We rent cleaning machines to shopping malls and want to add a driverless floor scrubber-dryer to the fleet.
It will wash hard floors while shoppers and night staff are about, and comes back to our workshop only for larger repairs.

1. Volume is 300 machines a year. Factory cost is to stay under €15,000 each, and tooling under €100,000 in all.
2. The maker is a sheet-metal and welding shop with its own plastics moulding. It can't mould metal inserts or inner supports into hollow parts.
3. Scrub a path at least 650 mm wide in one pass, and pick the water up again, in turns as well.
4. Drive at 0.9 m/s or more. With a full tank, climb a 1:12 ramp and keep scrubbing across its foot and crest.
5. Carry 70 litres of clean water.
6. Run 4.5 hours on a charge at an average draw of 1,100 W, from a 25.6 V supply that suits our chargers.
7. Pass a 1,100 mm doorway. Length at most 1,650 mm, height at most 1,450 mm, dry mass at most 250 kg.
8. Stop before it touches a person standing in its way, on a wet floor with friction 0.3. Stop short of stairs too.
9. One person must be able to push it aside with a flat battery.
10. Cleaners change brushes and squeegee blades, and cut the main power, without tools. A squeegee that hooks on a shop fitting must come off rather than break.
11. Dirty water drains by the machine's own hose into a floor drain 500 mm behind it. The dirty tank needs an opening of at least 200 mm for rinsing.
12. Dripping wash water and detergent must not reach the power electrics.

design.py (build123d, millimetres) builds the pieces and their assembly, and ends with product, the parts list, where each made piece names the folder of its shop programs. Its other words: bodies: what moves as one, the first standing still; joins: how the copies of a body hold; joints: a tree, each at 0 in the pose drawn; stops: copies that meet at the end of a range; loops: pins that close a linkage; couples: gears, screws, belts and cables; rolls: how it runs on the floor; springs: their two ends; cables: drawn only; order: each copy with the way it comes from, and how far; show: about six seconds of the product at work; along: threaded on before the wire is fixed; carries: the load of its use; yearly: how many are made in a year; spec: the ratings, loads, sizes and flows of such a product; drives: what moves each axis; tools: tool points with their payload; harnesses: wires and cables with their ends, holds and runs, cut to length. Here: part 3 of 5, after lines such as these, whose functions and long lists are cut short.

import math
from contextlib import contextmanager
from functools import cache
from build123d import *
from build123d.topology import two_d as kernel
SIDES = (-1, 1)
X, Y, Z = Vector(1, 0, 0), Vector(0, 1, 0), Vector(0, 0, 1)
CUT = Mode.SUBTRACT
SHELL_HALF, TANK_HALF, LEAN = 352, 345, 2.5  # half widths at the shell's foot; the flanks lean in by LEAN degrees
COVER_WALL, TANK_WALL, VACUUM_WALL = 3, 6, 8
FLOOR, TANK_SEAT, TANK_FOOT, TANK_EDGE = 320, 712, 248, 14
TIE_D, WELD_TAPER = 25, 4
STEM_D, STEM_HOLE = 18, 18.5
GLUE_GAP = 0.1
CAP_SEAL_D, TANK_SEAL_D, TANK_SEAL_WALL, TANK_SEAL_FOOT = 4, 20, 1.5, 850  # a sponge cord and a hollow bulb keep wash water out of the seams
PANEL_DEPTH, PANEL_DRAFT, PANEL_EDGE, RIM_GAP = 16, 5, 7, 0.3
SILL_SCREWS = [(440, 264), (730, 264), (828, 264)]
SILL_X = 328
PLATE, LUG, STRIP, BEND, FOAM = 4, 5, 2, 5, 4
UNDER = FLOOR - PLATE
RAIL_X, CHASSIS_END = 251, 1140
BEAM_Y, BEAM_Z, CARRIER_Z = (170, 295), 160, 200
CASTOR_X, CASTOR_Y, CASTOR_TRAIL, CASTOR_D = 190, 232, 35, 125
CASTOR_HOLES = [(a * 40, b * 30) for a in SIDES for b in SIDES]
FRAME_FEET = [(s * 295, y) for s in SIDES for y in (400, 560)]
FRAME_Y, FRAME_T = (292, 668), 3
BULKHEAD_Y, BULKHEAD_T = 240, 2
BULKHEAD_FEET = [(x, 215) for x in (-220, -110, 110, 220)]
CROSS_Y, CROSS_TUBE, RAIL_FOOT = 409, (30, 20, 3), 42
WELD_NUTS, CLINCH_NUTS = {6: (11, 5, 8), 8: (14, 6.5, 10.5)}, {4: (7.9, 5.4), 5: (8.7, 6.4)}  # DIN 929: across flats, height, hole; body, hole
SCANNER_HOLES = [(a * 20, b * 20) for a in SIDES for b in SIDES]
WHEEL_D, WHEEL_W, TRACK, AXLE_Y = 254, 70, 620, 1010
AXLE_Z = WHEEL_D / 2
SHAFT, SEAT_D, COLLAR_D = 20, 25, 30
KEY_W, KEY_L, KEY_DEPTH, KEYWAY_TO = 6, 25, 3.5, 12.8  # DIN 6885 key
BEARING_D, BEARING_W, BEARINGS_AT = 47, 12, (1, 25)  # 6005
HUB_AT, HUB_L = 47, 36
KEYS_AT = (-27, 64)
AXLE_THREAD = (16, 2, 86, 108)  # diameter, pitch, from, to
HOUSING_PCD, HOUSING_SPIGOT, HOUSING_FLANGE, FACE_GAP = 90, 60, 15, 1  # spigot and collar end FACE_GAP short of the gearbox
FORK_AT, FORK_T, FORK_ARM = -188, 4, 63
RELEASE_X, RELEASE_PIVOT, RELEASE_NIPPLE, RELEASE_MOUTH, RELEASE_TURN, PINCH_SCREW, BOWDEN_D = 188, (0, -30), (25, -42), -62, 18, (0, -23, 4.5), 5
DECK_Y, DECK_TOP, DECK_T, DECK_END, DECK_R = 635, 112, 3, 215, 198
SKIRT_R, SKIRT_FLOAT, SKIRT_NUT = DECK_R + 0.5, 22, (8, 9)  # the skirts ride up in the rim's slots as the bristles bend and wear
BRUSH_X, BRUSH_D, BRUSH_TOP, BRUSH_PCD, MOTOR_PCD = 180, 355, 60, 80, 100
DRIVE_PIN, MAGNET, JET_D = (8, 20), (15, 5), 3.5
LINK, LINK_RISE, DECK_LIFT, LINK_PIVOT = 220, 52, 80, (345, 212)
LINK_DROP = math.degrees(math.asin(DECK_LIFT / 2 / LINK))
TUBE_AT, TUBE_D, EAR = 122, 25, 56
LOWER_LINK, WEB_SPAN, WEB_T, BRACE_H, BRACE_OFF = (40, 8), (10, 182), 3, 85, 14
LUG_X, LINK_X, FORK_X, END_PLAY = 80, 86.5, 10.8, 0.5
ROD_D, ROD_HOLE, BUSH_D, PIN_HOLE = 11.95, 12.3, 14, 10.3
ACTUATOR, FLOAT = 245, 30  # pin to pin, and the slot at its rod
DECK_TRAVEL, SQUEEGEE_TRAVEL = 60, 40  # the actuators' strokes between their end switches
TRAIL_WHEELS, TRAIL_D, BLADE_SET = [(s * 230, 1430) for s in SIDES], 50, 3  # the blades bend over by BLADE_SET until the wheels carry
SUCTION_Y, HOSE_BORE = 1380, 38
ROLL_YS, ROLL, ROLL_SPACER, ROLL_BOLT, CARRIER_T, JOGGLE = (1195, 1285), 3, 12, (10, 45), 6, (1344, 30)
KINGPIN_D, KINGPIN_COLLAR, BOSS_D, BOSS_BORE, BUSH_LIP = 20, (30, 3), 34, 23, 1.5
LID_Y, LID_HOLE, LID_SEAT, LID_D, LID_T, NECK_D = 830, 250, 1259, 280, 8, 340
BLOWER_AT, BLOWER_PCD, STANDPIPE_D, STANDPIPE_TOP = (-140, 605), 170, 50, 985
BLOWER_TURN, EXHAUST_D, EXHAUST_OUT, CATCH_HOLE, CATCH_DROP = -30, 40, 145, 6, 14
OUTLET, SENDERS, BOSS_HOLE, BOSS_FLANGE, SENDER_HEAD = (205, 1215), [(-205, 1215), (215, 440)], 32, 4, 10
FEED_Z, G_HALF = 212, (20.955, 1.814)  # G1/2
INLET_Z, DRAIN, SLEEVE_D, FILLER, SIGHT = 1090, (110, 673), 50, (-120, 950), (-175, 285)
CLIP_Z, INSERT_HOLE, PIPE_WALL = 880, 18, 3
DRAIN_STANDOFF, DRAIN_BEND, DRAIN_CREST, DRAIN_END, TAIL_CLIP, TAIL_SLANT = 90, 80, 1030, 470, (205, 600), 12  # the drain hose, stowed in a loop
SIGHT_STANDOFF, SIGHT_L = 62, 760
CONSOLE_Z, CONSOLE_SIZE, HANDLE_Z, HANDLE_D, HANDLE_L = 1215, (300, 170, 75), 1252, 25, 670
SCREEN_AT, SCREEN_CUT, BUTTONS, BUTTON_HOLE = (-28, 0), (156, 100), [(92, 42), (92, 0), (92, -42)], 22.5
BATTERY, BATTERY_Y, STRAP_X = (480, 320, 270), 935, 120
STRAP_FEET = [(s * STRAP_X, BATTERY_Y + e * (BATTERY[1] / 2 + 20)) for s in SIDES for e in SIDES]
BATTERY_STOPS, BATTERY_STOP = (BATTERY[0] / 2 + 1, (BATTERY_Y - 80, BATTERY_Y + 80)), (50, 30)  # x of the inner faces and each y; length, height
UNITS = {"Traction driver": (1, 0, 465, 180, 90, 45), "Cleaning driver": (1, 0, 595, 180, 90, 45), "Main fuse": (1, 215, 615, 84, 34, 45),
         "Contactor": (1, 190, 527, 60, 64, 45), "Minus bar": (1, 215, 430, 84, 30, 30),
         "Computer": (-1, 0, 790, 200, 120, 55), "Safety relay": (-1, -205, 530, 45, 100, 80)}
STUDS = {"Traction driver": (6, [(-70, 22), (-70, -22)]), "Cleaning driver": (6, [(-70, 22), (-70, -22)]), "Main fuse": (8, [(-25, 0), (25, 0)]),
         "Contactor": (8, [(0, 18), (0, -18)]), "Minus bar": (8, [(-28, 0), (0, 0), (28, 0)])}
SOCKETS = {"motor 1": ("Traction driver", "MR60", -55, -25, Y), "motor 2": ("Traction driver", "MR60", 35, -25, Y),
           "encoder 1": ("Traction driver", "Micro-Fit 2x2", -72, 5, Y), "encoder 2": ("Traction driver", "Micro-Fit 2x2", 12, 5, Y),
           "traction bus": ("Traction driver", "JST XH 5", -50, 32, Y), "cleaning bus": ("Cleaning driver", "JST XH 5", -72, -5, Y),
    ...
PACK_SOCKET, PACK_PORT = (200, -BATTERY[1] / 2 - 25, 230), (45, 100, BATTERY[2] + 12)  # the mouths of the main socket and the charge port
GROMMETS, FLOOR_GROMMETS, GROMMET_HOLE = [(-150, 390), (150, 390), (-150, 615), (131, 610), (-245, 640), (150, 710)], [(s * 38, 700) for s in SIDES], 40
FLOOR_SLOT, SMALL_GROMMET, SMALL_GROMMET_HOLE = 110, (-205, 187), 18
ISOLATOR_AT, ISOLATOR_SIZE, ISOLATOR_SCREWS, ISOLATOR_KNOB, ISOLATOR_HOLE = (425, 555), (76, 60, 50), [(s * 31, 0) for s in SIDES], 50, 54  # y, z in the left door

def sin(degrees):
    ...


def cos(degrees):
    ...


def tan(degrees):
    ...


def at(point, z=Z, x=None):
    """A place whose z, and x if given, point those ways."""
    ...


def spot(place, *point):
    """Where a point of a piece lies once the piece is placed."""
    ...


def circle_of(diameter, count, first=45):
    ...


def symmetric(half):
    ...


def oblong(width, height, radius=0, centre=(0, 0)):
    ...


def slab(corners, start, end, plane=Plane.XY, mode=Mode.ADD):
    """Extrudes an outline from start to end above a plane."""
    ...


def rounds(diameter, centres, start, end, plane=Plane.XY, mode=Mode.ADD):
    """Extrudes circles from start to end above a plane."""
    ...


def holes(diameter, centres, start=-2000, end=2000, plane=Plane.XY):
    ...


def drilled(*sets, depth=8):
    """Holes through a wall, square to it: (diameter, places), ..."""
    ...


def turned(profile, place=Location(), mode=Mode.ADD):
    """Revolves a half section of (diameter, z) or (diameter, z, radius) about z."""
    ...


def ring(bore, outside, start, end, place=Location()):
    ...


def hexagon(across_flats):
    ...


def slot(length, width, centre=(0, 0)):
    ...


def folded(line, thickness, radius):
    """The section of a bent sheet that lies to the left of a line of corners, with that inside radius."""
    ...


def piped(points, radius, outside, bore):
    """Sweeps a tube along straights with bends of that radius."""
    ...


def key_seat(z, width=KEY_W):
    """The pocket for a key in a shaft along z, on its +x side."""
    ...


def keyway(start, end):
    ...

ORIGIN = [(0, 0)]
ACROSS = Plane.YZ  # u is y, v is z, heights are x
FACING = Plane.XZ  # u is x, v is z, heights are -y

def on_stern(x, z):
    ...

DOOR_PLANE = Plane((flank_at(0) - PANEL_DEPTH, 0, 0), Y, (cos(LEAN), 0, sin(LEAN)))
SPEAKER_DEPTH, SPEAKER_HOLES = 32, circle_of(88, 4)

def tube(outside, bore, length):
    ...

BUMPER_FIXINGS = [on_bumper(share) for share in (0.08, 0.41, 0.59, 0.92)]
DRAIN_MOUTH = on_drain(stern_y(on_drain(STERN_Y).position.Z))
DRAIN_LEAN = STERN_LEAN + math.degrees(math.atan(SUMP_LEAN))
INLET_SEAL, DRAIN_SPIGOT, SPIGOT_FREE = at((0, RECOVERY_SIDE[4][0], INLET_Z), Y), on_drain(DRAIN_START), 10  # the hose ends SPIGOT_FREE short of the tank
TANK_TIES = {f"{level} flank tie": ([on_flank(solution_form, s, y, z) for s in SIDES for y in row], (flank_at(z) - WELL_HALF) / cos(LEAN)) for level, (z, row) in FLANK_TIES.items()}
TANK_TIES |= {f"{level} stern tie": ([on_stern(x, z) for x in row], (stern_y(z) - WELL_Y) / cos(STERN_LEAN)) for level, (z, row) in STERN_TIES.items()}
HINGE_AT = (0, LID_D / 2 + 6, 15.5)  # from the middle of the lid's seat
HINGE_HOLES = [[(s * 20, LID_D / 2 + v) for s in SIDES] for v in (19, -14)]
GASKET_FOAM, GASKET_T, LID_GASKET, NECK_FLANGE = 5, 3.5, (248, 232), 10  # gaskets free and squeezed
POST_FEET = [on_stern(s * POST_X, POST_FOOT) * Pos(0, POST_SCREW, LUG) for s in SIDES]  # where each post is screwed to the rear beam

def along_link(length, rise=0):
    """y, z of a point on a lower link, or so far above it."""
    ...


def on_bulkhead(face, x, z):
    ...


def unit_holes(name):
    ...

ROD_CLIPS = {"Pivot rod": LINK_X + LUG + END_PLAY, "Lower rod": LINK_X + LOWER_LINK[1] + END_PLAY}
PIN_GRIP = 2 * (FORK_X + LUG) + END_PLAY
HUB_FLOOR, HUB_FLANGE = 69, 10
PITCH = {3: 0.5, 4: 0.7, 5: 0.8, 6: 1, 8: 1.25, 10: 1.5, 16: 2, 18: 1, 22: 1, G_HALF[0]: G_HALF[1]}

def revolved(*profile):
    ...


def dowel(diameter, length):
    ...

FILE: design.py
def flanged_bush(bore, seat, length, flange, lip):
    """Drawn free, 0.08 over its seat."""
    return revolved((bore, lip), (flange, lip), (flange, 0), (seat + 0.08, 0), (seat + 0.08, 0.5 + lip - length), (seat - 0.6, lip - length), (bore, lip - length))


def make_bush():
    return flanged_bush(12, BUSH_D, LUG + 1, 20, 1)


def make_long_bush():
    return flanged_bush(12, BUSH_D, LOWER_LINK[1] + 1, 20, 1)


def make_kingpin_bush():
    return flanged_bush(KINGPIN_D, BOSS_BORE, 11, KINGPIN_COLLAR[0], BUSH_LIP)


def make_drive_pin():
    """Its three grooves swell it over the hole's size."""
    return dowel(DRIVE_PIN[0] + 0.08, DRIVE_PIN[1])


def make_insert(d):
    return revolved((d, 0), (d + 4, 0), (d + 4, -16), (d + 3, -17), (0, -17), (0, -15), (d, -15))


def make_insert_body(d):
    return revolved((d + 4, 0), (INSERT_HOLE + 2 * WELD_TAPER, 0), (INSERT_HOLE, -WELD_TAPER), (INSERT_HOLE, -19), (INSERT_HOLE - 2, -20), (0, -20), (0, -17), (d + 3, -17), (d + 4, -16))


def make_clinch_nut(d):
    body, shank = CLINCH_NUTS[d]
    return revolved((d, -0.9), (shank, -0.9), (shank, 0), (body, 0), (body, 2), (d, 2))


def make_weld_nut(d):
    flats, height, hole = WELD_NUTS[d]
    with BuildPart() as nut:
        slab(hexagon(flats), 0, height)
        rounds(hole - 0.1, ORIGIN, -0.8, 0)
        holes(d, ORIGIN)
    return nut.part


def make_sleeve_nut():
    shank, length = SKIRT_NUT
    return revolved((5, -length), (shank, -length), (shank, 0), (14, 0), (14, 2), (5, 2))


def make_thumb_screw():
    return revolved((0, -10), (4, -10), (5, -9.5), (5, 0), (20, 0), (20, 3.5), (19, 4), (0, 4))


def make_grommet(sheet):
    lip, bore = GROMMET_HOLE + 6, GROMMET_HOLE - 6
    return revolved((bore, -2, 1), (lip, -2), (lip, 0), (GROMMET_HOLE, 0), (GROMMET_HOLE, sheet), (lip, sheet), (lip, sheet + 2), (bore, sheet + 2, 1))


def make_small_grommet():
    """Pushed in from above, barb first."""
    hole = SMALL_GROMMET_HOLE
    return revolved((hole - 6, -3), (hole - 1, -3), (hole + 1.6, 0), (hole, 0), (hole, PLATE), (hole + 6, PLATE), (hole + 6, PLATE + 3), (hole - 6, PLATE + 3, 1))


def make_oval_grommet():
    with BuildPart() as grommet:
        for grow, start, end in ((6, -2, 0), (0, 0, PLATE), (6, PLATE, PLATE + 2)):
            slab(slot(FLOOR_SLOT + grow, GROMMET_HOLE + grow), start, end)
        slab(slot(FLOOR_SLOT - 6, GROMMET_HOLE - 6), -2, PLATE + 2, mode=CUT)
    return grommet.part


def make_buffer(diameter, height, stud):
    return revolved((0, -stud), (6, -stud), (6, 0), (diameter, 0), (diameter, height, diameter / 5), (0, height))


def make_star_knob():
    with BuildPart() as knob:
        turned([(0, -20), (8, -20), (8, 0), (20, 0), (20, 16), (50, 20), (50, 32, 4), (0, 32)])
        holes(14, circle_of(56, 7))
    return knob.part


# ---------------------------------------------------------------- drives
def make_drive_wheel():
    inner = TRACK / 2 - WHEEL_W / 2 - RAIL_X
    outer, face = inner + WHEEL_W, HUB_AT + HUB_L
    with BuildPart() as wheel:
        turned([(SHAFT, HUB_AT), (48, HUB_AT), (54, face - 14), (172, face - 14, 6), (180, inner), (WHEEL_D, inner, 14), (WHEEL_D, outer, 14), (196, outer),
                (192, outer - 3), (180, outer - 3), (170, face - 4, 4), (60, face - 4), (52, face), (SHAFT, face)])
        keyway(HUB_AT, face)
        holes(30, circle_of(115, 6))
    return wheel.part


def make_traction_gearbox():
    with BuildPart() as case:
        turned([(40, 0), (108, 0), (108, -20), (100, -24), (100, -75), (15, -75), (15, -55), (60, -55), (60, -45), (40, -45)])
        holes(8, circle_of(HOUSING_PCD, 4), -18, 0)
    return case.part


def make_traction_output():
    with BuildPart() as carrier:
        turned([(SHAFT, -6), (39.9, -6), (39.9, -45.1), (59, -45.1), (59, -54.9), (0, -54.9), (0, -47), (SHAFT, -47)])
        keyway(-47, -6)
    return carrier.part


def make_traction_stator():
    with BuildPart() as stator:
        turned([(15, -75), (110, -75, 3), (110, -165, 3), (15, -165), (15, -155), (61, -155), (61, -85), (15, -85)])
        slab(oblong(20, 30, 3, (-58, 0)), -140, -100)
    return stator.part


def make_traction_rotor():
    return revolved((0, -55.1), (14.9, -55.1), (14.9, -85.1), (60, -85.1), (60, -154.9), (14.9, -154.9), (14.9, -212), (0, -212))


def make_traction_brake():
    with BuildPart() as brake:
        turned([(15, -165), (88, -165), (88, -171), (80, -171), (80, -176), (88, -176), (88, -199, 2), (15, -199)])
        drilled((3.1, [at((0, s * 44, FORK_AT), Y) for s in SIDES]))
    return brake.part


def make_release_fork():
    with BuildPart() as fork:
        ring(91, 106, FORK_AT - FORK_T / 2, FORK_AT + FORK_T / 2)
        split(bisect_by=ACROSS.offset(-5))
        slab(oblong(18, 12, 2, (FORK_ARM - 4, 0)), FORK_AT - FORK_T / 2, FORK_AT + FORK_T / 2)
        for s in SIDES:
            rounds(3, [(0, FORK_AT)], s * 43 - 5, s * 43 + 5, FACING)
        holes(2, [(FORK_ARM, 0)])
    return fork.part


def make_lever_clamp():
    """A slit collar, which a screw draws shut round the handlebar."""
    x, low, (_, y, top) = RELEASE_NIPPLE[0], RELEASE_MOUTH, PINCH_SCREW
    with BuildPart() as clamp:
        slab([(-8, -15), (8, -15), (8, -24), (x + 7, -44, 4), (x + 7, low, 2), (x - 7, low, 2), (-8, -40, 6)], -8, 8, FACING)
        slab(oblong(100, 8.2), low + 8, -20, mode=CUT)
        ring(HANDLE_D, HANDLE_D + 10, -8, 8, ACROSS.location)
        rounds(5, [RELEASE_PIVOT], -8, 8, FACING)
        slab(oblong(16, 14, 2, (0, y + 1)), -8, top)
        slab(oblong(20, 40, 0, (0, -20)), -0.75, 0.75, mode=CUT)
        holes(5, [(0, y)], -9, 0)
        holes(5.5, [(0, y)], 0, 9)
        holes(2, [(x, 0)])
    return clamp.part


def make_release_lever():
    with BuildPart() as lever:
        slab([(-7, -23, 6), (8, -23, 6), (34, -38, 20), (132, -68, 4), (130, -78, 4), (28, -50, 20), (-7, -36, 6)], -4, 4, FACING)
        holes(5.1, [RELEASE_PIVOT], plane=FACING)
    return lever.part


def make_cable_clip():
    with BuildPart() as clip:
        slab(oblong(20, 20, 2), 0, 1.5)
        slab(oblong(9, 12, 1), 0, 2 * BOWDEN_D)
        holes(BOWDEN_D, [(0, BOWDEN_D)], plane=FACING)
        slab(oblong(3, 12), BOWDEN_D, 2 * BOWDEN_D, mode=CUT)
    return clip.part


def make_traction_encoder():
    with BuildPart() as encoder:
        turned([(15, -199), (56, -199), (56, -221, 3), (0, -221), (0, -214), (15, -214)])
        slab(oblong(16, 20, 2, (-30, 0)), -220, -201)
    return encoder.part


def make_brush_gearbox():
    with BuildPart() as case:
        turned([(40, FACE_GAP - DECK_T), (HOUSING_SPIGOT, FACE_GAP - DECK_T), (HOUSING_SPIGOT, 0), (120, 0), (120, 55, 6), (104, 70), (15, 70), (15, 45), (70, 45), (70, 35), (40, 35)])
        holes(8, circle_of(MOTOR_PCD, 4), 0, 16)
    return case.part


SHAFT_END = HUB_FLOOR + 1 - DECK_TOP


def make_brush_output():
    with BuildPart() as shaft:
        turned([(8, SHAFT_END), (SHAFT - 1, SHAFT_END), (SHAFT - 0.03, SHAFT_END + 0.5), (SHAFT - 0.03, -DECK_T), (39.9, -DECK_T), (39.9, 35.1), (69, 35.1), (69, 44.9),
                (0, 44.9), (0, SHAFT_END + 20), (8, SHAFT_END + 20)])
        key_seat(SHAFT_END / 2, KEY_W - 0.02)  # P9
    return shaft.part


def make_brush_stator():
    with BuildPart() as stator:
        turned([(15, 70), (108, 70, 2), (108, 215, 8), (0, 215), (0, 208), (15, 208), (15, 195), (67, 195), (67, 82), (15, 82)])
        slab(oblong(30, 30, 3, (0, -20)), 215, 233)
    return stator.part


def make_brush_rotor():
    return revolved((0, 45.1), (14.9, 45.1), (14.9, 82.1), (66, 82.1), (66, 194.9), (14.9, 194.9), (14.9, 206), (0, 206))


def make_brush():
    """The jet pours into an undercut trough in its back; the water is flung to the trough's rim and leaves by the holes there, into the bristles."""
    with BuildPart() as brush:
        turned([(60.4, BRUSH_TOP - 2), (104, BRUSH_TOP - 2), (104, BRUSH_TOP), (BRUSH_D - 20, BRUSH_TOP, 4), (BRUSH_D - 20, 40), (BRUSH_D - 28, 40), (BRUSH_D, 0), (170, 0), (180, 40), (60.4, 40)])
        turned([(160, BRUSH_TOP), (190, BRUSH_TOP - 14), (236, BRUSH_TOP - 14), (224, BRUSH_TOP)], mode=CUT)
        holes(DRIVE_PIN[0] + 0.4, circle_of(BRUSH_PCD, 3, 0))
        holes(14, circle_of(224, 12), 0, BRUSH_TOP - 10)
    return brush.part


def make_brush_ring():
    with BuildPart() as plate:
        ring(60.4, 104, BRUSH_TOP - 2, BRUSH_TOP)
        holes(DRIVE_PIN[0] + 0.4, circle_of(BRUSH_PCD, 3, 0))
    return plate.part


def make_actuator_case():
    with BuildPart() as case:
        slab([(-11, -11, 10), (11, -11, 10), (11, 20), (-11, 20)], END_PLAY - FORK_X, FORK_X - END_PLAY, ACROSS)
        slab(oblong(42, 80, 18, (0, 19)), 20, 55)
        rounds(32, ORIGIN, 55, 180)
        rounds(40, [(0, 38)], 55, 135)
        holes(20.7, ORIGIN, 68, 180)
        holes(10, ORIGIN, plane=ACROSS)
    return case.part


def make_actuator_rod():
    with BuildPart() as rod:
        turned([(0, 115), (20.6, 115), (20.6, ACTUATOR + 10), (18.6, ACTUATOR + 11), (0, ACTUATOR + 11)])
        holes(10, [(0, ACTUATOR)], plane=ACROSS)
    return rod.part


def make_castor_plate():
    with BuildPart() as plate:
        slab(oblong(105, 85, 10), -4, 0)
        turned([(0, -4), (68, -4), (68, -12), (20, -12), (20, -22.2), (32, -22.2), (32, -25), (0, -25)])
        holes(9, CASTOR_HOLES)
    return plate.part


CASTOR_AXLE = (CASTOR_TRAIL, CASTOR_D / 2 - BEAM_Z)


def make_castor_fork():
    y, z = CASTOR_AXLE
    with BuildPart() as fork:
        slab([(-24, -20), (24, -20), (y + 16, z - 12, 12), (y - 10, z - 12, 12)], -24, 24, ACROSS)
        slab(oblong(41, 200), -200, -22, mode=CUT)
        ring(20.1, 70, -22, -12.1)
        holes(20.1, ORIGIN, -22, 0)
        rounds(12, [CASTOR_AXLE], -28, 28, ACROSS)
    return fork.part


def make_castor_wheel():
    return revolved((12.1, -20.3), (30, -20.3), (34, -10), (90, -10), (96, -18), (CASTOR_D, -18, 8), (CASTOR_D, 18, 8), (96, 18), (90, 10), (34, 10), (30, 20.3), (12.1, 20.3))


TRAIL_CROWN, TRAIL_STEM = 35, 30


def make_trail_fork():
    with BuildPart() as fork:
        slab([(-18, TRAIL_CROWN), (-9, -9, 7), (9, -9, 7), (18, TRAIL_CROWN)], -13, 13, ACROSS)
        slab(oblong(21, 60), -10, TRAIL_CROWN - 3, mode=CUT)
        rounds(6, ORIGIN, -15, 15, ACROSS)
        rounds(8, ORIGIN, TRAIL_CROWN, TRAIL_CROWN + TRAIL_STEM)
    return fork.part


def make_trail_wheel():
    return revolved((6.1, -10.3), (TRAIL_D, -10.3, 4), (TRAIL_D, 10.3, 4), (6.1, 10.3))


# ---------------------------------------------------------------- water and air
OUTLET_AT, MUFFLER_L = (90, -38), 110
ELBOW_LEG = EXHAUST_OUT - OUTLET_AT[0]


def make_blower():
    with BuildPart() as blower:
        turned([(44, 0), (146, 0), (146, -75, 10), (96, -80), (96, -165, 10), (0, -165), (0, -60), (130, -60), (130, -12), (44, -12)])
        rounds(28, circle_of(BLOWER_PCD - 6, 3, 90), -5, 0)
        rounds(EXHAUST_D, [(0, OUTLET_AT[1])], 66, OUTLET_AT[0] + 20, FACING)
        holes(EXHAUST_D - 6, [(0, OUTLET_AT[1])], 50, OUTLET_AT[0] + 20, FACING)
        holes(6.6, circle_of(BLOWER_PCD, 3, 90))
    return blower.part


def make_muffler():
    bore, end = EXHAUST_D - 6, MUFFLER_L + 20
    return revolved((bore, -20), (EXHAUST_D, -20), (EXHAUST_D, 0), (64, 0, 5), (64, MUFFLER_L, 5), (EXHAUST_D, MUFFLER_L), (EXHAUST_D, end), (bore, end))


def make_exhaust_elbow():
    with BuildPart() as elbow:
        piped([(0, 0, 0), (0, 0, ELBOW_LEG), (0, -ELBOW_LEG, ELBOW_LEG)], 30, EXHAUST_D + 6, EXHAUST_D - 0.8)
    return elbow.part


def make_exhaust_hose():
    return tube(EXHAUST_D + 6, EXHAUST_D - 0.8, 210)


def make_float_valve():
    """A return bend that snaps onto the standpipe by two pips, with a slotted cage for the ball under its mouth."""
    with BuildPart() as valve:
        piped([(0, 0, 0), (0, 0, 45), (80, 0, 45), (80, 0, 0)], 36, STANDPIPE_D, STANDPIPE_D - 6)
        turned([(STANDPIPE_D - 6, 3), (56, 3), (56, -20), (STANDPIPE_D + 0.2, -20), (STANDPIPE_D + 0.2, 0), (STANDPIPE_D - 6, 0)])
        for s in SIDES:
            turned([(0, -0.6), (CATCH_HOLE - 1.6, -0.6), (CATCH_HOLE - 0.2, 0), (CATCH_HOLE - 0.2, 1), (0, 1)], at((0, s * STANDPIPE_D / 2, -CATCH_DROP), Y * s))
        turned([(STANDPIPE_D - 6, 3), (70, 3), (70, -100), (0, -100), (0, -97), (64, -97), (64, 0), (STANDPIPE_D - 6, 0)], Pos(80, 0))
        holes(14, [(80 + u, v) for u, v in circle_of(67, 8, 22.5)], -90, -10)
    return valve.part


def make_float_ball():
    with BuildPart() as ball:
        Sphere(30)
    return ball.part


INLET_MOUTH = (0, 1325, INLET_Z - 85)

def make_hose_cuff():
    return revolved((HOSE_BORE - 2, -30), (45, -30), (45, -4), (51, 0), (51, 25), (HOSE_BORE + 6, 25), (HOSE_BORE + 6, 2), (HOSE_BORE - 2, 2))


def make_inlet_elbow():
    with BuildPart() as elbow:
        piped([(0, 1090, INLET_Z), (0, INLET_MOUTH[1], INLET_Z), INLET_MOUTH], 45, HOSE_BORE, HOSE_BORE - 5)
    return elbow.part


def capped_hose(bore, points, bend, vent=0):
    with BuildPart() as hose:
        piped(points, bend, bore + 6, bore - 0.8)
        turned([(vent, 0), (bore + 6, 0), (bore + 6, -25), (bore + 12, -25), (bore + 12, 8, 3), (vent, 8)], at(points[-1], Vector(points[-1]) - Vector(points[-2])))
    return hose.part


def make_drain_hose():
    """Runs from the recovery tank's spigot through the sleeve in the solution tank. Out of its two clips, its free 1170 reach the floor 700 behind
    the squeegee."""
    loop = [(DRAIN[0], DRAIN_CREST), *((TAIL_CLIP[0] + (z - TAIL_CLIP[1]) * tan(TAIL_SLANT), z) for z in (DRAIN_CREST, DRAIN_END))]
    return capped_hose(HOSE_BORE, [spot(DRAIN_SPIGOT, 0, 0, SPIGOT_FREE), spot(DRAIN_MOUTH, 0, 0, DRAIN_STANDOFF / cos(DRAIN_LEAN)),
                                   *(spot(on_stern(x, z), 0, 0, DRAIN_STANDOFF) for x, z in loop)], DRAIN_BEND)


def make_sight_hose():
    """Its cap is vented, so that the water in it stands as high as in the tank; it ends above the filler's mouth."""
    return capped_hose(20, [(0, 0, 6), (0, 0, SIGHT_STANDOFF), (0, SIGHT_L, SIGHT_STANDOFF)], 30, vent=3)


def make_pipe_seal():
    """Drawn free: pipe and tank squeeze its wall by a quarter."""
    return revolved((HOSE_BORE - 1, 3), (50, 3), (50, 0), (HOSE_BORE + 7, 0), (HOSE_BORE + 7, -11), (HOSE_BORE - 1, -11))


def make_filler_cap():
    """The solution tank breathes through it, above its roof."""
    return revolved((3, 0), (SLEEVE_D - 1.5, 0), (SLEEVE_D - 1.5, -16), (58, -16), (58, 5, 3), (3, 5))


def make_tank_plug():
    """Shuts the hole of the mould's vent pipe."""
    return revolved((0, -TANK_WALL), (9, -TANK_WALL), (10, 1 - TANK_WALL), (10, 0), (24, 0), (22, 4), (2, 5), (0, 5))


def make_handle_grip():
    return revolved((0, 0), (HANDLE_D - 1, 0), (HANDLE_D - 1, -130), (30, -130), (30, 4, 3), (0, 4))


def make_hose_clamp(hose):
    with BuildPart() as clamp:
        ring(hose, hose + 1.6, 0, 9)
        slab(oblong(18, 8, 2, (0, -hose / 2 - 4.4)), 0, 9)
    return clamp.part


def make_filler_neck():
    with BuildPart() as neck:
        piped([(0, 0, -10), (0, 0, 45), (0, 75, 45)], 32, SLEEVE_D, SLEEVE_D - 6)
    return neck.part


def make_tank_boss():
    return revolved((G_HALF[0], BOSS_FLANGE), (44, BOSS_FLANGE), (44, 0), (BOSS_HOLE, 0), (BOSS_HOLE, -8), (G_HALF[0], -8))


def inline_body(length, nipple=True):
    """A fitting along -y with a G1/2 socket at its far end."""
    rounds(30, ORIGIN, 0, length, FACING)
    if nipple:
        rounds(G_HALF[0], ORIGIN, -10, 0, FACING)
    holes(G_HALF[0], ORIGIN, length - 12, length, FACING)


VALVE_RISE, VALVE_L, FILTER_L, SOLENOID_L = TANK_FOOT - BOSS_FLANGE - FEED_Z, 50, 76, 75


def make_ball_valve():
    with BuildPart() as valve:
        inline_body(VALVE_L, nipple=False)
        turned([(0, -17), (34, -17, 5), (34, VALVE_RISE), (G_HALF[0], VALVE_RISE), (G_HALF[0], VALVE_RISE + 10), (0, VALVE_RISE + 10)])
        rounds(10, [(-24, 0)], 10, 26, ACROSS)
        slab(oblong(44, 12, 4, (-24, 0)), 26, 32, ACROSS)
        holes(12, ORIGIN, -7, 60)
        holes(11, ORIGIN, 0, VALVE_L, FACING)
    return valve.part


def make_water_filter():
    with BuildPart() as strainer:
        inline_body(FILTER_L)
        turned([(0, 18), (48, 18, 4), (48, -20), (42, -20), (40, -62, 10), (0, -62)], Pos(0, -FILTER_L / 2 + 3))
        holes(12, ORIGIN, plane=FACING)
    return strainer.part


def make_solenoid_valve():
    with BuildPart() as valve:
        turned([(0, -10), (G_HALF[0], -10), (G_HALF[0], 0), (30, 0), (30, 50), (12, 50), (12, SOLENOID_L), (0, SOLENOID_L)], FACING.location)
        slab(oblong(28, 34, 4, (0, -25)), 0, 58)
        holes(6, ORIGIN, plane=FACING)
    return valve.part


def make_level_sender():
    with BuildPart() as sender:
        turned([(0, 0), (G_HALF[0], 0), (G_HALF[0], -12), (8, -12), (8, -190), (18, -190), (18, -220), (8, -220), (8, -240), (0, -240)])
        slab(hexagon(27), 0, SENDER_HEAD)
    return sender.part


def make_level_transmitter():
    with BuildPart() as transmitter:
        rounds(G_HALF[0], ORIGIN, -12, 0)
        slab(hexagon(27), 0, SENDER_HEAD)
        holes(10, ORIGIN, -12, -4)
    return transmitter.part


def make_hinge_base():
    _, y, z = HINGE_AT
    with BuildPart() as leaf:
        slab(oblong(60, 26, 2, (0, y + 9)), 0, 3)
        for s in SIDES:
            slab([(y - 4, 0), (y + 4, 0), (y + 4, z + 4, 3.5), (y - 4, z + 4, 3.5)], s * 22.6 - 7.4, s * 22.6 + 7.4, ACROSS)
        rounds(4, [(y, z)], -20, 20, ACROSS)
        holes(4.5, HINGE_HOLES[0])
    return leaf.part


def make_hinge_leaf():
    (_, y, z), seat = HINGE_AT, GASKET_T + LID_T
    with BuildPart() as leaf:
        slab(symmetric([(30, y - 28, 2), (30, y - 9), (15, y - 9), (15, y)]), seat, seat + 2)
        rounds(8.4, [(y, z)], -15, 15, ACROSS)
        holes(4.1, [(y, z)], plane=ACROSS)
        holes(4.5, HINGE_HOLES[1])
    return leaf.part


# ---------------------------------------------------------------- electrics
def make_battery():
    (x, y, z), top = PACK_SOCKET, BATTERY[2]
    with BuildPart() as pack:
        slab(oblong(*BATTERY[:2], 10), 0, BATTERY[2])
        slab(oblong(62, 32, 3, (x, z)), BATTERY[1] / 2, -y, FACING)
        slab(oblong(70, 32, 3, (x - 145, z)), BATTERY[1] / 2, BATTERY[1] / 2 + 12, FACING)  # the lid of its fuse
        slab(oblong(30, 30, 3, PACK_PORT[:2]), top, PACK_PORT[2])
        for s in SIDES:  # lifting handles
            slab(folded([(-55, top), (-55, top + 28), (55, top + 28), (55, top)], 6, 8), s * 190 - 8, s * 190 + 8, ACROSS)
    return pack.part


def socket(name):
    """The mouth of a unit's socket."""
    unit, _, u, v, out = SOCKETS[name]
    face, x, z, _, _, depth = UNITS[unit]
    return at(spot(on_bulkhead(face, x + u, z + v), 0, 0, depth if out.Y else depth / 2) + out * 3, out)


def make_tie_mount():
    with BuildPart() as mount:
        slab(oblong(20, 20, 2), 0, 1.5)
        slab(oblong(8, 12, 1), 0, 5)
        slab(oblong(10, 6), 1.5, 3.5, mode=CUT)
    return mount.part


def make_unit(name):
    """A boxed unit on its mounting flange, with its terminal studs or cooling fins."""
    width, height, depth = UNITS[name][3:]
    with BuildPart() as unit:
        slab(oblong(width + 28, height, 3), 0, 3)
        slab(oblong(width, height, 4), 3, depth)
        holes(4.5, unit_holes(name))
        if name in STUDS:
            size, places = STUDS[name]
            rounds(2 * size + 2, places, depth, depth + 8)
            rounds(size, places, depth, depth + 24)
        for key in (k for k in SOCKETS if SOCKETS[k][0] == name):
            slab(oblong(20, 12, 1), -3, 0, Plane(on_bulkhead(*UNITS[name][:3]).inverse() * socket(key)))
        if name == "Computer":
            with Locations((0, 0, depth)), GridLocations(12, 1, 15, 1):
                Box(7, height, 20, mode=CUT)
    return unit.part


def make_isolator():
    width, height, depth = ISOLATOR_SIZE
    with BuildPart() as switch:
        slab(oblong(width, height, 6), -FRAME_T - depth, -FRAME_T)
        turned([(0, -FRAME_T), (22, -FRAME_T), (22, 1), (0, 1)])
        slab(oblong(8, 8, 1), 1, 14)
        holes(5, ISOLATOR_SCREWS, -FRAME_T - 10, 0)
    return switch.part


def make_isolator_knob():
    with BuildPart() as knob:
        turned([(0, 1), (ISOLATOR_KNOB, 1), (ISOLATOR_KNOB, PANEL_DEPTH, 2), (0, PANEL_DEPTH)])
        slab(oblong(12, ISOLATOR_KNOB - 6, 5), PANEL_DEPTH, PANEL_DEPTH + 14)
        slab(oblong(7.92, 7.92, 1), 1, 15, mode=CUT)
    return knob.part


def make_scanner():
    with BuildPart() as scanner:
        slab(oblong(50, 50, 4), 0, 35)
        turned([(0, 35), (48, 35), (42, 70, 4), (0, 70)])
        holes(4, SCANNER_HOLES, 0, 8)
    return scanner.part


def make_depth_camera():
    with BuildPart() as camera:
        slab(slot(100, 25, (0, 12.5)), -52, 0, FACING)
        holes(4, [(s * 22.5, 44) for s in SIDES], 0, 8)
        holes(12, [(u, 12.5) for u in (-35, 0, 35)], -1, 0, FACING)
    return camera.part


def sensor(head, proud, face):
    """A round sensor with an M18 x 1 stem."""
    return revolved((0, -22), (STEM_D - 1, -22), (STEM_D, -21), (STEM_D, 0), (STEM_D + 3, 0), (head, 0.35 * proud), (head, 0.8 * proud), (head - 0.4 * proud, proud),
                    (face, proud), (face - 1, proud - 1), (0, proud - 1))


def make_small_sonar():
    return sensor(24, 3, 15)


def make_large_sonar():
    return sensor(40, 14, 24)


def make_small_camera():
    return sensor(26, 4, 14)


def make_drop_sensor():
    return sensor(23, 3, 16)


def make_speaker():
    with BuildPart() as speaker:
        slab(oblong(76, 76, 7), -3, 0)
        turned([(0, -3), (68, -3), (40, -20), (40, -32), (0, -32)])
        turned([(0, 0), (62, 0), (20, -12), (0, -9)], mode=CUT)
        holes(4.5, SPEAKER_HOLES)
    return speaker.part


def make_touchscreen():
    with BuildPart() as screen:
        slab(oblong(SCREEN_CUT[0] + 14, SCREEN_CUT[1] + 14, 6), 0, 4)
        slab(oblong(SCREEN_CUT[0] - 0.4, SCREEN_CUT[1] - 0.4, 5), -20, 0)
        slab(oblong(SCREEN_CUT[0] - 4, SCREEN_CUT[1] - 12), 3.5, 4, mode=CUT)
    return screen.part


def panel_part(*head):
    """A part for a 22 mm panel hole, with its head's outline."""
    return revolved((0, -28), (19, -28), (19, -14), (22, -14), (22, 0), (29, 0), *head)


def make_stop_button():
    return panel_part((29, 10), (20, 10), (20, 16), (40, 16), (40, 28, 6), (0, 30))


def make_key_switch():
    return panel_part((29, 8, 2), (16, 8), (16, 12), (0, 12))


def make_release_button():
    return panel_part((29, 10, 2), (23, 10), (23, 8), (0, 8))


def make_socket_boot():
    return revolved((18, -16), (23, -16), (23, -40), (18, -46), (14, -46), (18, -39))


def make_charge_socket():
    return panel_part((32, 3), (32, 18, 3), (0, 18))


# ---------------------------------------------------------------- the pieces
SILVER, BLUE, NAVY, BLACK, GREY = "#b4b3b0 paint", "#37588c plastic", "#1c2a48 paint", "black paint", "#3a3a3c paint"
STEEL, STAINLESS, ALUMINIUM = "mild steel S235", "stainless steel 304", "aluminium 6061-T6"
PIECES = {}


def made(material, finish, *names, **more):
    for name in names:
        PIECES[name] = {"folder": name.lower().replace(" ", "_"), "material": material, "finish": finish, **more}


def bought(name, sold_as, finish, material, grams, threads=(), **more):
    PIECES[name] = {"bought": sold_as, "finish": finish, "material": material, "grams": grams, **({"threads": threads} if threads else {}), **more}


def thread(male, d, start, end):
    return [{"male": male, "d": d, "pitch": PITCH[d], "from": list(start), "to": list(end)}]


def threads(male, d, centres, start, end):
    return [t for u, v in centres for t in thread(male, d, (u, v, start), (u, v, end))]


made("ABS", SILVER, "Front shell", "Top cap", "Sonar dish")
made("ABS", BLUE, "Left door", "Right door", "Left sill", "Right sill")
made("ABS", NAVY, "Bumper cover")
made("ABS", "black plastic", "Console cover", "Console boss", "Panel boss", "Speaker frame")
made("ABS V0", "black plastic", "Splash cover")
made("PA12", SILVER, "Ring bezel")
made("PA12", "black plastic", "Shell block", "Cap block")
made("PP", "black plastic", "Drain clip", "Sight clip")
made("acrylic", "#17110f plastic", "Camera window")
made("acrylic", "#24262b plastic", "Lid")
made("steel DC01", "#8c8b88 paint", "Speaker grille")
made("HDPE", BLUE, "Recovery tank", "Solution tank")
made("HDPE", "black plastic", "Lid neck", "Standpipe", "Drain sleeve", "Drain spigot", "Sight stub", "Tray peg", *TANK_TIES)
made("foam", "black rubber", "Lid gasket", "Blower gasket", "Battery pad")
made("rubber NR", "black rubber", "Deck skirt")
made("rubber NR", "#2c1a17 rubber", "Rear blade", "Front blade")
made(STEEL, BLACK, "Floor plate", "Rail", "Castor beam", "Rear beam", "Bumper carrier", "Link lug", "Yoke lug", "Gallows", "Actuator hanger", "Side frame", "Bulkhead",
     "Camera bracket", "Battery strap", "Cross tube", "Handlebar", "Stand post", "Stop pin", "Spring post", "Torque tube", "Lift ear", "Yoke", "Yoke lever", "Swing arm", "Swing boss",
     "Link web", "Link brace", "Battery stop")
made(STEEL, BLACK, "Squeegee carrier", set=True)
made("structural steel S355", BLACK, "Console stand", "Lift link", "Lower link")
made(STAINLESS, GREY, "Deck plate", "Deck rim", "Deck lug", "Deck brace", "Spray pipe", "Spray nipple", "Skirt band")
made(STAINLESS, BLACK, "Squeegee plate", "Rear wall", "Front wall", "Suction stub", "Rear band", "Front band")
made(STAINLESS, "stainless steel", "Pivot rod", "Lower rod", "Kingpin", "Roller post", "Spray jet", "Seal sleeve", "Bearing spacer", "Debris tray", "Drop bracket", "Centring spring")
made("steel C45", "zinc steel", "Axle", threads=threads(True, AXLE_THREAD[0], ORIGIN, AXLE_THREAD[3], AXLE_THREAD[2]))
made("steel C45", "zinc steel", "Clevis pin")
made(ALUMINIUM, "aluminium", "Bearing housing", "Brush hub", "Tank stay")
made("aluminium 5052-H32", BLACK, "Scanner plate")
made("copper", "tin", "Fuse link")
made("acetal (POM)", "black plastic", "Wall roller")
made("FR4", "green", "Control board")

TRACTION = "brushless motor 24 V 300 W 2000 rpm with planetary gearbox 25:1, spring brake with hand release, and encoder, IP65"
BRUSH_DRIVE = "DC motor 24 V 400 W 2160 rpm with planetary gearbox 12:1, IP65"
LIFTER, LIGHT_LIFTER = (f"linear actuator 24 V {newtons} N, stroke {travel}, self-locking lead screw, end switches, overload cut-off and potentiometer, IP66"
                        for newtons, travel in ((1500, DECK_TRAVEL), (500, SQUEEGEE_TRAVEL)))
CASTOR, TRAIL, HINGE = "swivel castor 125 x 36, polyurethane, 150 kg", "rigid stem castor 50 x 20, M8", "offset hinge 60 x 50, stainless"
bought("Drive wheel", "drive wheel 254 x 70, polyurethane on aluminium, bore 20 with keyway", "#35353a rubber", "aluminium", 3100)
bought("Traction gearbox", TRACTION, GREY, "steel", 2000, threads(False, 8, circle_of(HOUSING_PCD, 4), 0, -18))
bought("Traction output", TRACTION, "steel", "steel", 450)
bought("Traction stator", TRACTION, BLACK, "steel", 2200)
bought("Traction rotor", TRACTION, "steel", "steel", 900)
bought("Traction brake", TRACTION, "zinc steel", "steel", 750)
bought("Release fork", TRACTION, "zinc steel", "steel", 45)
bought("Traction encoder", TRACTION, "black plastic", "PA6", 90)
BRAKE_LEVER = "sprung brake lever for a 25 bar, with Bowden cable and adjuster"
bought("Lever clamp", BRAKE_LEVER, BLACK, "aluminium", 60, threads(False, 5, [PINCH_SCREW[:2]], -0.75, -8))
bought("Release lever", BRAKE_LEVER, BLACK, "aluminium", 40)
bought("Cable clip", "self-adhesive cable clip 5", "black plastic", "PA6", 1)
bought("Brush gearbox", BRUSH_DRIVE, "aluminium", "aluminium", 1500, threads(False, 8, circle_of(MOTOR_PCD, 4), 0, 16))
bought("Brush output", BRUSH_DRIVE, "steel", "steel", 550, threads(False, 8, ORIGIN, SHAFT_END, SHAFT_END + 20))
bought("Brush stator", BRUSH_DRIVE, BLACK, "steel", 2100)
bought("Brush rotor", BRUSH_DRIVE, "copper", "steel", 1300)
DISC = "disc brush 355, polypropylene bristles, with water trough and steel drive ring"
bought("Brush", DISC, "#2a2326 plastic", "PP", 1250)
bought("Brush ring", DISC, "stainless steel", "stainless steel 430", 85)  # magnetic, for the hub's magnets
bought("Actuator case", LIFTER, "aluminium", "aluminium", 850)
bought("Actuator rod", LIFTER, "stainless steel", "stainless steel", 200)
bought("Light actuator case", LIGHT_LIFTER, "aluminium", "aluminium", 750)
bought("Light actuator rod", LIGHT_LIFTER, "stainless steel", "stainless steel", 200)
bought("Castor plate", CASTOR, "zinc steel", "steel", 380)
bought("Castor fork", CASTOR, "zinc steel", "steel", 450)
bought("Castor wheel", CASTOR, "#3a3632 rubber", "PA6", 380)
bought("Trail fork", TRAIL, "stainless steel", "stainless steel", 80, threads(True, 8, ORIGIN, TRAIL_CROWN, TRAIL_CROWN + TRAIL_STEM))
bought("Trail wheel", TRAIL, "grey plastic", "PA6", 40)
bought("Hinge base", HINGE, "stainless steel", "stainless steel", 50)
bought("Hinge leaf", HINGE, "stainless steel", "stainless steel", 35)
bought("Lip seal", "radial shaft seal 32 x 47 x 7 NBR", "black rubber", "rubber NBR", 12)
bought("Key", "parallel key DIN 6885 A 6 x 6 x 25", "steel", "steel", 7)
bought("Bush", "flanged polymer bush 12 x 14 x 6", "dark grey plastic", "acetal (POM)", 1)
bought("Long bush", "flanged polymer bush 12 x 14 x 9", "dark grey plastic", "acetal (POM)", 1)
bought("Hub washer", "thick washer DIN 6340 M8 A2", "stainless steel", "stainless steel", 11)
bought("Clip washer", "washer ISO 7093 M6 A2", "stainless steel", "stainless steel", 3)
bought("Lock washer", "wedge-lock washer pair M8 A4", "stainless steel", "stainless steel", 1)
bought("Drive pin", "grooved pin ISO 8740 8 x 20 A2", "stainless steel", "stainless steel", 8)
bought("Kingpin bush", "flanged polymer bush 20 x 23 x 11", "dark grey plastic", "acetal (POM)", 2)
SPHERICAL = "spherical plain bearing GE10, 10 x 19 x 9, stainless, PTFE lined"
bought("Roll race", SPHERICAL, "stainless steel", "stainless steel", 5)
bought("Roll ball", SPHERICAL, "stainless steel", "stainless steel", 7)
bought("Roll spacer", "spacer 10.5 x 16 x 12 A2", "stainless steel", "stainless steel", 11)
bought("Weld nut M6", "weld nut DIN 929 M6", BLACK, STEEL, 3, threads(False, 6, ORIGIN, -0.8, WELD_NUTS[6][1]))
bought("Weld nut M8", "weld nut DIN 929 M8 A2", BLACK, STAINLESS, 6, threads(False, 8, ORIGIN, -0.8, WELD_NUTS[8][1]))
bought("Star knob", "star knob DIN 6336 50 with stainless stud M8 x 20", "black plastic", "PA6", 42, threads(True, 8, ORIGIN, 0, -20))
bought("Thumb screw", "knurled thumb screw DIN 653 M5 x 10 A2, black", BLACK, "stainless steel", 11, threads(True, 5, ORIGIN, 0, -10))
bought("Sleeve nut", "flat-head sleeve nut M5, shank 8 x 9, A2", "stainless steel", "stainless steel", 4, threads(False, 5, ORIGIN, -SKIRT_NUT[1], 2))
bought("Cap seal", "EPDM sponge cord 4, cut to length", "black rubber", "foam", 7)
bought("Tank seal", "EPDM hollow bulb seal 20 x 1.5, cut to length", "black rubber", "rubber EPDM", 150, tube=TANK_SEAL_D)
bought("Swing stop", "buffer sleeve 13 x 20 x 16, 90 Shore A", "black rubber", "rubber NBR", 4)
bought("Flank buffer", "rubber buffer 48 x 18 M6", "black rubber", "rubber NR", 50, threads(True, 6, ORIGIN, 0, -12))
for size, grams in ((6, 7), (8, 10)):
    sold_as = f"flush spin-weld fitting 18, blind, tapered head 26, with moulded-in brass insert M{size}"
    bought(f"Tank insert M{size}", sold_as, "brass", "brass", grams, threads(False, size, ORIGIN, 0, -15))
    bought(f"Insert body M{size}", sold_as, BLUE, "HDPE", 4)
bought("Tank plug", "spin-weld blind plug 10, flange 24", "#1c2a48 plastic", "HDPE", 2)
bought("Shell pad", "rubber washer 5 x 18 x 2.4", "black rubber", "rubber EPDM", 1)
bought("Levelling pad", "rubber washer 4 x 14 x 3.4", "black rubber", "rubber EPDM", 1)
bought("Oval grommet", "open oval grommet 110 x 40 x 4", "black rubber", "rubber EPDM", 10)
for sheet in (BULKHEAD_T, LUG):
    bought(f"Grommet {sheet}", f"open grommet 34 x 40 x {sheet}", "black rubber", "rubber EPDM", 5)
bought("Small grommet", "push-in grommet 12 x 18 x 4", "black rubber", "rubber EPDM", 2)
bought("Fuse hatch", "blanking grommet 120 x 80 x 3", "black rubber", "rubber EPDM", 35)
bought("Cover seal", "self-adhesive EPDM sponge tape 15 x 3, cut to length", "black rubber", "foam", 8)
bought("Tie mount", "self-adhesive cable tie mount 20 x 20", "black plastic", "PA6", 1)
bought("Handle grip", "closed foam grip 25 x 130", "black rubber", "rubber NBR", 25)
bought("Blower", "tangential bypass vacuum blower 24 V 500 W 14 kPa", "zinc steel", "steel", 2400)
bought("Muffler", "in-line exhaust muffler 40, foam lined", "black plastic", "PP", 120)
bought("Exhaust elbow", "rubber hose elbow 40, 90 degrees", "black rubber", "rubber EPDM", 50)
bought("Exhaust hose", "rubber air hose 40 x 3, 210 long", "black rubber", "rubber EPDM", 105)
bought("Exhaust clamp", "worm hose clamp 40-60", "stainless steel", "stainless steel", 21)
bought("Blower spacer", "spacer 6.4 x 12 x 3.5 A2", "stainless steel", "stainless steel", 2)
bought("Float valve", "float shut-off 50 with return bend and screened cage", "grey plastic", "PP", 180)
bought("Float ball", "float shut-off 50 with return bend and screened cage", "white plastic", "PP", 18, rattles=True)
bought("Pipe seal", "tank grommet seal 38 x 44", "black rubber", "rubber EPDM", 9)
bought("Inlet elbow", "polyethylene pipe bend 38, long leg", "black plastic", "HDPE", 80)
bought("Hose cuff", "screw-on hose cuff 38", "black rubber", "rubber EPDM", 30)
bought("Drain hose", "corrugated drain hose 38, 1750 long, bend radius 50, with cuff and cap", "black rubber", "rubber EPDM", 880)
bought("Sight hose", "moulded sight and drain hose 20 with vented cap", "#b9c4c9 rubber", "silicone", 190)
bought("Drain clamp", "worm hose clamp 32-50", "stainless steel", "stainless steel", 20)
bought("Sight clamp", "worm hose clamp 20-32", "stainless steel", "stainless steel", 15)
bought("Filler neck", "polyethylene pipe bend 50", "black plastic", "HDPE", 50)
bought("Filler cap", "push-on cap 50 with splash-proof breather", "#1c2a48 rubber", "rubber EPDM", 30)
bought("Tank boss", "spin-weld tank boss G1/2", "black plastic", "HDPE", 10, threads(False, G_HALF[0], ORIGIN, 4, -8))
bought("Ball valve", "brass angle ball valve G1/2 with union", "brass", "brass", 260,
       threads(True, G_HALF[0], ORIGIN, VALVE_RISE, VALVE_RISE + 10) + thread(False, G_HALF[0], (0, -VALVE_L, 0), (0, 12 - VALVE_L, 0)))
bought("Water filter", "in-line strainer G1/2 with stainless screen", "grey plastic", "PP", 130,
       thread(True, G_HALF[0], (0, 0, 0), (0, 10, 0)) + thread(False, G_HALF[0], (0, -FILTER_L, 0), (0, 12 - FILTER_L, 0)))
bought("Solenoid valve", "direct-acting solenoid water valve 24 V 8 W G1/2, barb 12", "black plastic", "PA6", 220, thread(True, G_HALF[0], (0, 0, 0), (0, 10, 0)))
bought("Level sender", "float level sender 240, 10 to 180 ohm, G1/2", "white plastic", "PP", 60, threads(True, G_HALF[0], ORIGIN, 0, -12))
bought("Level transmitter", "hydrostatic level transmitter 0 to 10 kPa, 5 V, output 0.3 to 3 V, G1/2", "stainless steel", "stainless steel", 60, threads(True, G_HALF[0], ORIGIN, 0, -12))
bought("Battery", "LiFePO4 battery 25.6 V 250 Ah, at most 55 kg, with BMS protection, thermistor, an SB175 socket fused at 150 A and a one-way charge port fused at 30 A, steel case 480 x 320 x 270 with handles",
       GREY, "steel", 55000)
for unit, sold_as, finish, material, grams in (
        ("Traction driver", "dual brushless motor driver 24 V 2 x 30 A with torque-off input, safe speed and direction outputs and precharge from its key input, CAN",
         "aluminium", "aluminium", 750),
        ("Cleaning driver", "three-channel DC motor driver 24 V 3 x 30 A with torque-off input and precharge from its key input, CAN", "aluminium", "aluminium", 750),
        ("Main fuse", "fuse holder with slow MEGA fuse 32 V 125 A and a 10 A blade fuse to a 6.3 tab", "black plastic", "PBT", 110),
        ("Contactor", "DC contactor 24 V 150 A with mirror contact and coil suppressor", "black plastic", "PBT", 420),
        ("Minus bar", "bus bar 150 A, 3 x M8 and a 6.3 tab", "black plastic", "PBT", 150),
        ("Computer", "fanless computer 24 V 45 W with CAN, inertial sensor, modem and audio amplifier", GREY, "aluminium", 1900),
        ("Safety relay", "configurable safety relay 24 V, two safety and two signal outputs, sensor supply, inputs for stop button, 8k2 edge, twelve channels, reset and feedback",
         "yellow plastic", "PA6", 240)):
    size, posts = STUDS.get(unit, (0, []))
    bought(unit, sold_as, finish, material, grams, threads(True, size, posts, UNITS[unit][5] + 8, UNITS[unit][5] + 24))
bought("Isolator", "rotary battery isolator, 2 poles, 48 V 200 A, enclosed IP65, sealed entries and box terminals for 50 mm2", "black plastic", "PBT", 420,
       threads(False, 5, ISOLATOR_SCREWS, -FRAME_T, -FRAME_T - 10))
bought("Isolator knob", "padlockable isolator knob 50 for an 8 square shaft", "red plastic", "PA6", 30)
bought("Safety edge", "pressure-sensitive safety edge 18 x 36, 8k2, clip-on", "black rubber", "rubber EPDM", 420)
bought("Edge rail", "aluminium mounting rail 17 x 2.5 for a safety edge, bent and drilled to order", "aluminium", "aluminium", 125)
for scanner, sold_as in (("Scanner", "safety laser scanner 270 degrees 20 m, 24 V 4 W, Ethernet, two protective-field outputs and two inputs that switch its fields"),
                         ("Stern scanner", "safety laser scanner 270 degrees 2 m, 24 V 3 W, two protective-field outputs, IP67")):
    bought(scanner, sold_as, "black plastic", "PC", 130, threads(False, 4, SCANNER_HOLES, 0, 8))
bought("Depth camera", "stereo depth camera, USB 5 V 3 W", "black plastic", "aluminium", 120, threads(False, 4, [(s * 22.5, 44) for s in SIDES], 0, 8))
STEM = threads(True, STEM_D, ORIGIN, -5, -21)
bought("Small camera", "panel camera M18 x 1, USB 5 V 1 W", "black plastic", "ABS", 20, STEM)
bought("Small sonar", "ultrasonic sensor M18 x 1, 5 V, one-wire bus", "#8f8d89 plastic", "ABS", 14, STEM)
bought("Large sonar", "wide-beam ultrasonic sensor M18 x 1, head 40, 5 V, one-wire bus", "black plastic", "ABS", 28, STEM)
bought("Drop sensor", "laser time-of-flight distance switch M18 x 1, 2 m, 24 V, on while it sees the floor, IP67", "black plastic", "ABS", 20, threads(True, STEM_D, ORIGIN, -1, -21))
bought("Sensor seal", "rubber washer 18 x 24 x 3", "black rubber", "rubber EPDM", 1)
bought("Sensor nut", "panel nut M18 x 1", "black plastic", "PA6", 2, threads(False, STEM_D, ORIGIN, 0, 4))
bought("Speaker", "loudspeaker 76, 8 ohm 5 W", "black plastic", "steel", 150)
bought("Touchscreen", "7 inch touch panel 24 V 6 W, CAN, with clamps", "#10141a plastic", "ABS", 420)
bought("Stop button", "emergency stop button 22, twist release, 2 NC, 24 V", "red plastic", "PA6", 50, threads(True, 22, ORIGIN, 0, -14))
bought("Key switch", "key switch 22, off, on and sprung reset, 24 V 10 A", "chrome", "zinc", 60, threads(True, 22, ORIGIN, 0, -14))
bought("Release button", "push button 22, momentary, 1 NO, 24 V 5 A", "yellow plastic", "PA6", 30, threads(True, 22, ORIGIN, 0, -14))
bought("Charge socket", "panel charge socket 22, 2 shrouded poles, 30 V 30 A, with cap and an interlock contact that the plug opens", "black plastic", "PA6", 40, threads(True, 22, ORIGIN, 0, -14))
bought("Socket boot", "insulating boot 19 for a panel socket", "black rubber", "rubber EPDM", 5)
bought("Panel nut", "panel nut M22 x 1", "black plastic", "PA6", 3, threads(False, 22, ORIGIN, 0, 5))
for name, standard in {"Bearing outer": "BEARING 6005", "Bearing inner": "BEARING 6005", "Wheel washer": "ISO7089 M16", "Wheel nut": "ISO7040 M16", "Lock nut M8": "ISO7040 M8",
                       "Lock nut M6": "ISO7040 M6", "Nut M8": "ISO4032 M8", "Rod clip": "DIN6799 9", "Pin clip": "DIN6799 8", "Clinch nut M5": "CLINCH M5",
                       "Standoff": "STANDOFF M3x12", "Clinch nut M4": "CLINCH M4", "Kingpin washer": "ISO7089 M12", "Magnet": "MAGNET 15x5"}.items():
    PIECES[name] = {"bought": standard}
for name, standard in {"Roll bolt": "ISO4017 M{}x{}".format(*ROLL_BOLT), "Nut M10": "ISO4032 M10", "Lock nut M10": "ISO7040 M10"}.items():
    PIECES[name] = {"bought": standard, "material": "stainless steel", "finish": "stainless steel"}


# ---------------------------------------------------------------- where each copy goes, in the order of assembly
PLACES, BODIES, JOINS, ORDER = {}, {"chassis": []}, [], []
STEPS = [ORDER]
HERE = [Location()]


def copies(piece, places, body="chassis"):
    known = PLACES.setdefault(piece, [])
    names = [f"{piece}-{len(known) + k + 1}" for k in range(len(places))]
    known += places
    BODIES.setdefault(body, []).extend(names)
    return names


def put(names, way, travel=60):
    """One step: along a way, or along a list of moves from the place outward."""
    move = {"path": [list(Vector(m)) for m in way]} if isinstance(way, list) else {"from": list(Vector(way)), "travel": travel}
    STEPS[-1].append({"put": names, **(move if STEPS[-1] else {})})


def join(names, other, how):
    JOINS.extend([name, other, how] for name in names)


def fit(piece, places, way=1, travel=60, body="chassis", then=(), **joins):
    """Puts copies on one by one. A way of 1 or -1 is along each copy's own z; then: further moves outward; joins name the copies that they are fixed to."""
    names = copies(piece, places, body)
    for name, place in zip(names, places):
        out = Plane(place).z_dir * way if isinstance(way, int) else way
        put([name], [out * travel, *then] if then else out, travel)
    for how, others in joins.items():
        for other in others:
            join(names, other, how)
    return names


def screws(standard, size, places, body="chassis", finish=None, then=()):
    piece = {"ISO4762": "Cap screw", "ISO7380": "Button screw", "TAPPING": "Tapping screw"}[standard] + " " + size
    PIECES[piece] = {"bought": f"{standard} {size}", "material": "stainless steel", "finish": finish or "stainless steel"}
    return fit(piece, places, 1, float(size.split("x")[1]) + 3, body, then)


@contextmanager
def group(name, way, travel=60):
    STEPS.append([])
    yield
    steps = STEPS.pop()
    STEPS[-1].append({"group": name, "steps": steps})
    put(["@" + name], way, travel)


def pair(x, y=0, z=0):
    """Two lugs whose inner faces lie x from the middle."""
    return [Pos(-x - LUG, y, z), Pos(x, y, z)]


def flipped(place, depth=0):
    return place * Pos(0, 0, -depth) * Rot(180, 0, 0)


def tank_inserts(size, places, tank):
    for place in places:
        body = copies(f"Insert body M{size}", [place])
        put(body + copies(f"Tank insert M{size}", [place]), Plane(place).z_dir, 25)
        join(body, tank[0], "weld")


def pivot_rod(y, z, body, rod="Pivot rod"):
    fit(rod, [at((0, y, z), X)], X, 420, body)
    fit("Rod clip", [at((s * ROD_CLIPS[rod], y, z), X * s, Z) for s in SIDES], -Z, 20, body)


def clevis_pin(y, z, body, then=()):
    head = -FORK_X - LUG
    fit("Clevis pin", [at((head, y, z), X)], -X, 40, body, then)
    fit("Pin clip", [at((head + PIN_GRIP, y, z), X, -Y)], Y, 16, body)


HANDS = {-1: "right", 1: "left"}
SILLS = {s: at((s * SILL_X, 0, 0), X * s, Y * s) for s in SIDES}
DOORS = {s: at((s * DOOR_PLANE.origin.X, 0, 0), (s * cos(LEAN), 0, sin(LEAN)), Y * s) for s in SIDES}

# The chassis is welded (MIG), with a jig bar through each pair of eyes, and coated.
floor = fit("Floor plate", HERE)
fit("Clinch nut M5", [flipped(SILLS[s] * Pos(s * u, v), PLATE) for s in SIDES for u, v in SILL_SCREWS], 1, 10, press=floor)
fit("Weld nut M6", [at((*p, UNDER), -Z) for p in FRAME_FEET + BULKHEAD_FEET + STRAP_FEET], 1, 10, weld=floor)
rails = fit("Rail", pair(RAIL_X), -Z, weld=floor)
fit("Cross tube", [Pos(0, CROSS_Y, UNDER - CROSS_TUBE[1] / 2)], -Z, 100, weld=floor + rails)
fit("Cross tube", [Pos(0, AXLE_Y, RAIL_FOOT + LUG + CROSS_TUBE[1] / 2)], -Z, weld=rails)
castor_beam = fit("Castor beam", HERE, -Z, 200, weld=floor + rails)
with group("rear beam", Y):
    rear_beam = fit("Rear beam", HERE, weld=floor + rails)
    fit("Weld nut M6", [flipped(p, PLATE) for p in POST_FEET], 1, 10, weld=rear_beam)
with group("carrier", -Y, 150):
    carrier = fit("Bumper carrier", HERE, weld=castor_beam + rails)
    fit("Clinch nut M5", [flipped(p, COVER_WALL + GLUE_GAP + PLATE) for p in BUMPER_FIXINGS], 1, 10, press=carrier)
link_lugs = fit("Link lug", pair(LUG_X), -Z, weld=floor)
fit("Link brace", [Pos(0, LINK_PIVOT[0] - BRACE_OFF, UNDER - BRACE_H)], -Z, 130, weld=floor + link_lugs)
fit("Yoke lug", pair(LINK_X), -Z, 100, weld=floor + rear_beam)
fit("Actuator hanger", pair(FORK_X), -Z, weld=floor)
fit("Gallows", pair(FORK_X), Z, weld=floor)
fit("Battery stop", [place for y in BATTERY_STOPS[1] for place in pair(BATTERY_STOPS[0], y)], Z, weld=floor)
fit("Oval grommet", [Pos(*p, UNDER) * Rot(0, 0, 90) for p in FLOOR_GROMMETS], Z, 20, snap=floor)
fit("Small grommet", [Pos(*SMALL_GROMMET, UNDER)], Z, 20, snap=floor)

AXLES = {s: at((s * RAIL_X, AXLE_Y, AXLE_Z), X * s, Y) for s in SIDES}
for s, hand in HANDS.items():
    axle, wheel, out = AXLES[s], f"{hand} wheel", X * s
    with group(f"{hand} axle", out, 120):
        housing = fit("Bearing housing", [axle])
        for z, way in zip(BEARINGS_AT, SIDES):
            if way > 0:
                fit("Bearing spacer", [axle * Pos(0, 0, BEARINGS_AT[0] + BEARING_W)], body=wheel)
            race = copies("Bearing outer", [axle * Pos(0, 0, z)])
            put(race + copies("Bearing inner", [axle * Pos(0, 0, z)], wheel), out * way)
            join(race, housing[0], "press")  # N7, drawn at its nominal size
        fit("Lip seal", [axle * Pos(0, 0, 38)], press=housing)
        shaft = fit("Axle", [axle], -1, 130, wheel)
        fit("Seal sleeve", [axle * Pos(0, 0, BEARINGS_AT[1] + BEARING_W)], 1, 90, wheel)
        fit("Key", [axle * Pos(0, 0, z) for z in KEYS_AT], Y, 20, wheel, press=shaft)
    # The housing's spigot sits in the rail; the gearmotor slides onto the axle, which carries it until the screws are in.
    put([*(n for part in ("gearbox", "stator", "brake", "encoder") for n in copies(f"Traction {part}", [axle])),
         *copies("Traction rotor", [axle], f"{hand} wheel rotor"), *copies("Traction output", [axle], wheel), *copies("Release fork", [axle], f"{hand} release fork")],
        [out * -50, Y * -90, Z * -200])
    screws("ISO4762", "M8x30", [axle * Pos(u, v, HOUSING_FLANGE) for u, v in circle_of(HOUSING_PCD, 4)])

    castor = Pos(s * CASTOR_X, CASTOR_Y, BEAM_Z)
    put(copies("Castor plate", [castor]) + copies("Castor fork", [castor], f"{hand} castor")
        + copies("Castor wheel", [castor * at((0, *CASTOR_AXLE), X)], f"{hand} castor wheel"), -Z)
    screws("ISO7380", "M8x20", [flipped(castor * Pos(u, v), 4) for u, v in CASTOR_HOLES])
    fit("Lock nut M8", [castor * Pos(u, v, PLATE) for u, v in CASTOR_HOLES], 1, 40, then=[Y * 150, Z * -200])


def lift_link(piece, thickness, side, rise, body):
    return fit(piece, [Pos(side * LINK_X - thickness * (side < 0), *along_link(0, rise)) * Rot(-LINK_DROP, 0, 0)], X * side, body=body)


def link_bushes(piece, link, side, rise, body):
    fit(piece, [at((side * LINK_X, *along_link(length, rise)), X * -side) for length in (0, LINK)], 1, 12, body, press=link)


# The lift linkage and its actuator.
with group("lift arm", -Z, 150):
    torque_tube = fit("Torque tube", [at((-LINK_X, *along_link(TUBE_AT)), X)], body="lift arm")
    for s, place in zip(SIDES, pair(FORK_X, *along_link(TUBE_AT))):
        fit("Lift ear", [place], X * s, 100, "lift arm", weld=torque_tube)
    lower_links = [lift_link("Lower link", LOWER_LINK[1], s, 0, "lift arm") for s in SIDES]
    fit("Link web", [Pos(0, *LINK_PIVOT) * Rot(-LINK_DROP, 0, 0)], -1, body="lift arm", weld=lower_links[0] + lower_links[1])
    for s, link in zip(SIDES, lower_links):
        join(link, torque_tube[0], "weld")
        link_bushes("Long bush", link, s, 0, "lift arm")

for s, hand in HANDS.items():
    with group(f"{hand} link", X * s, 15):
        link_bushes("Bush", lift_link("Lift link", LUG, s, LINK_RISE, f"{hand} link"), s, LINK_RISE, f"{hand} link")
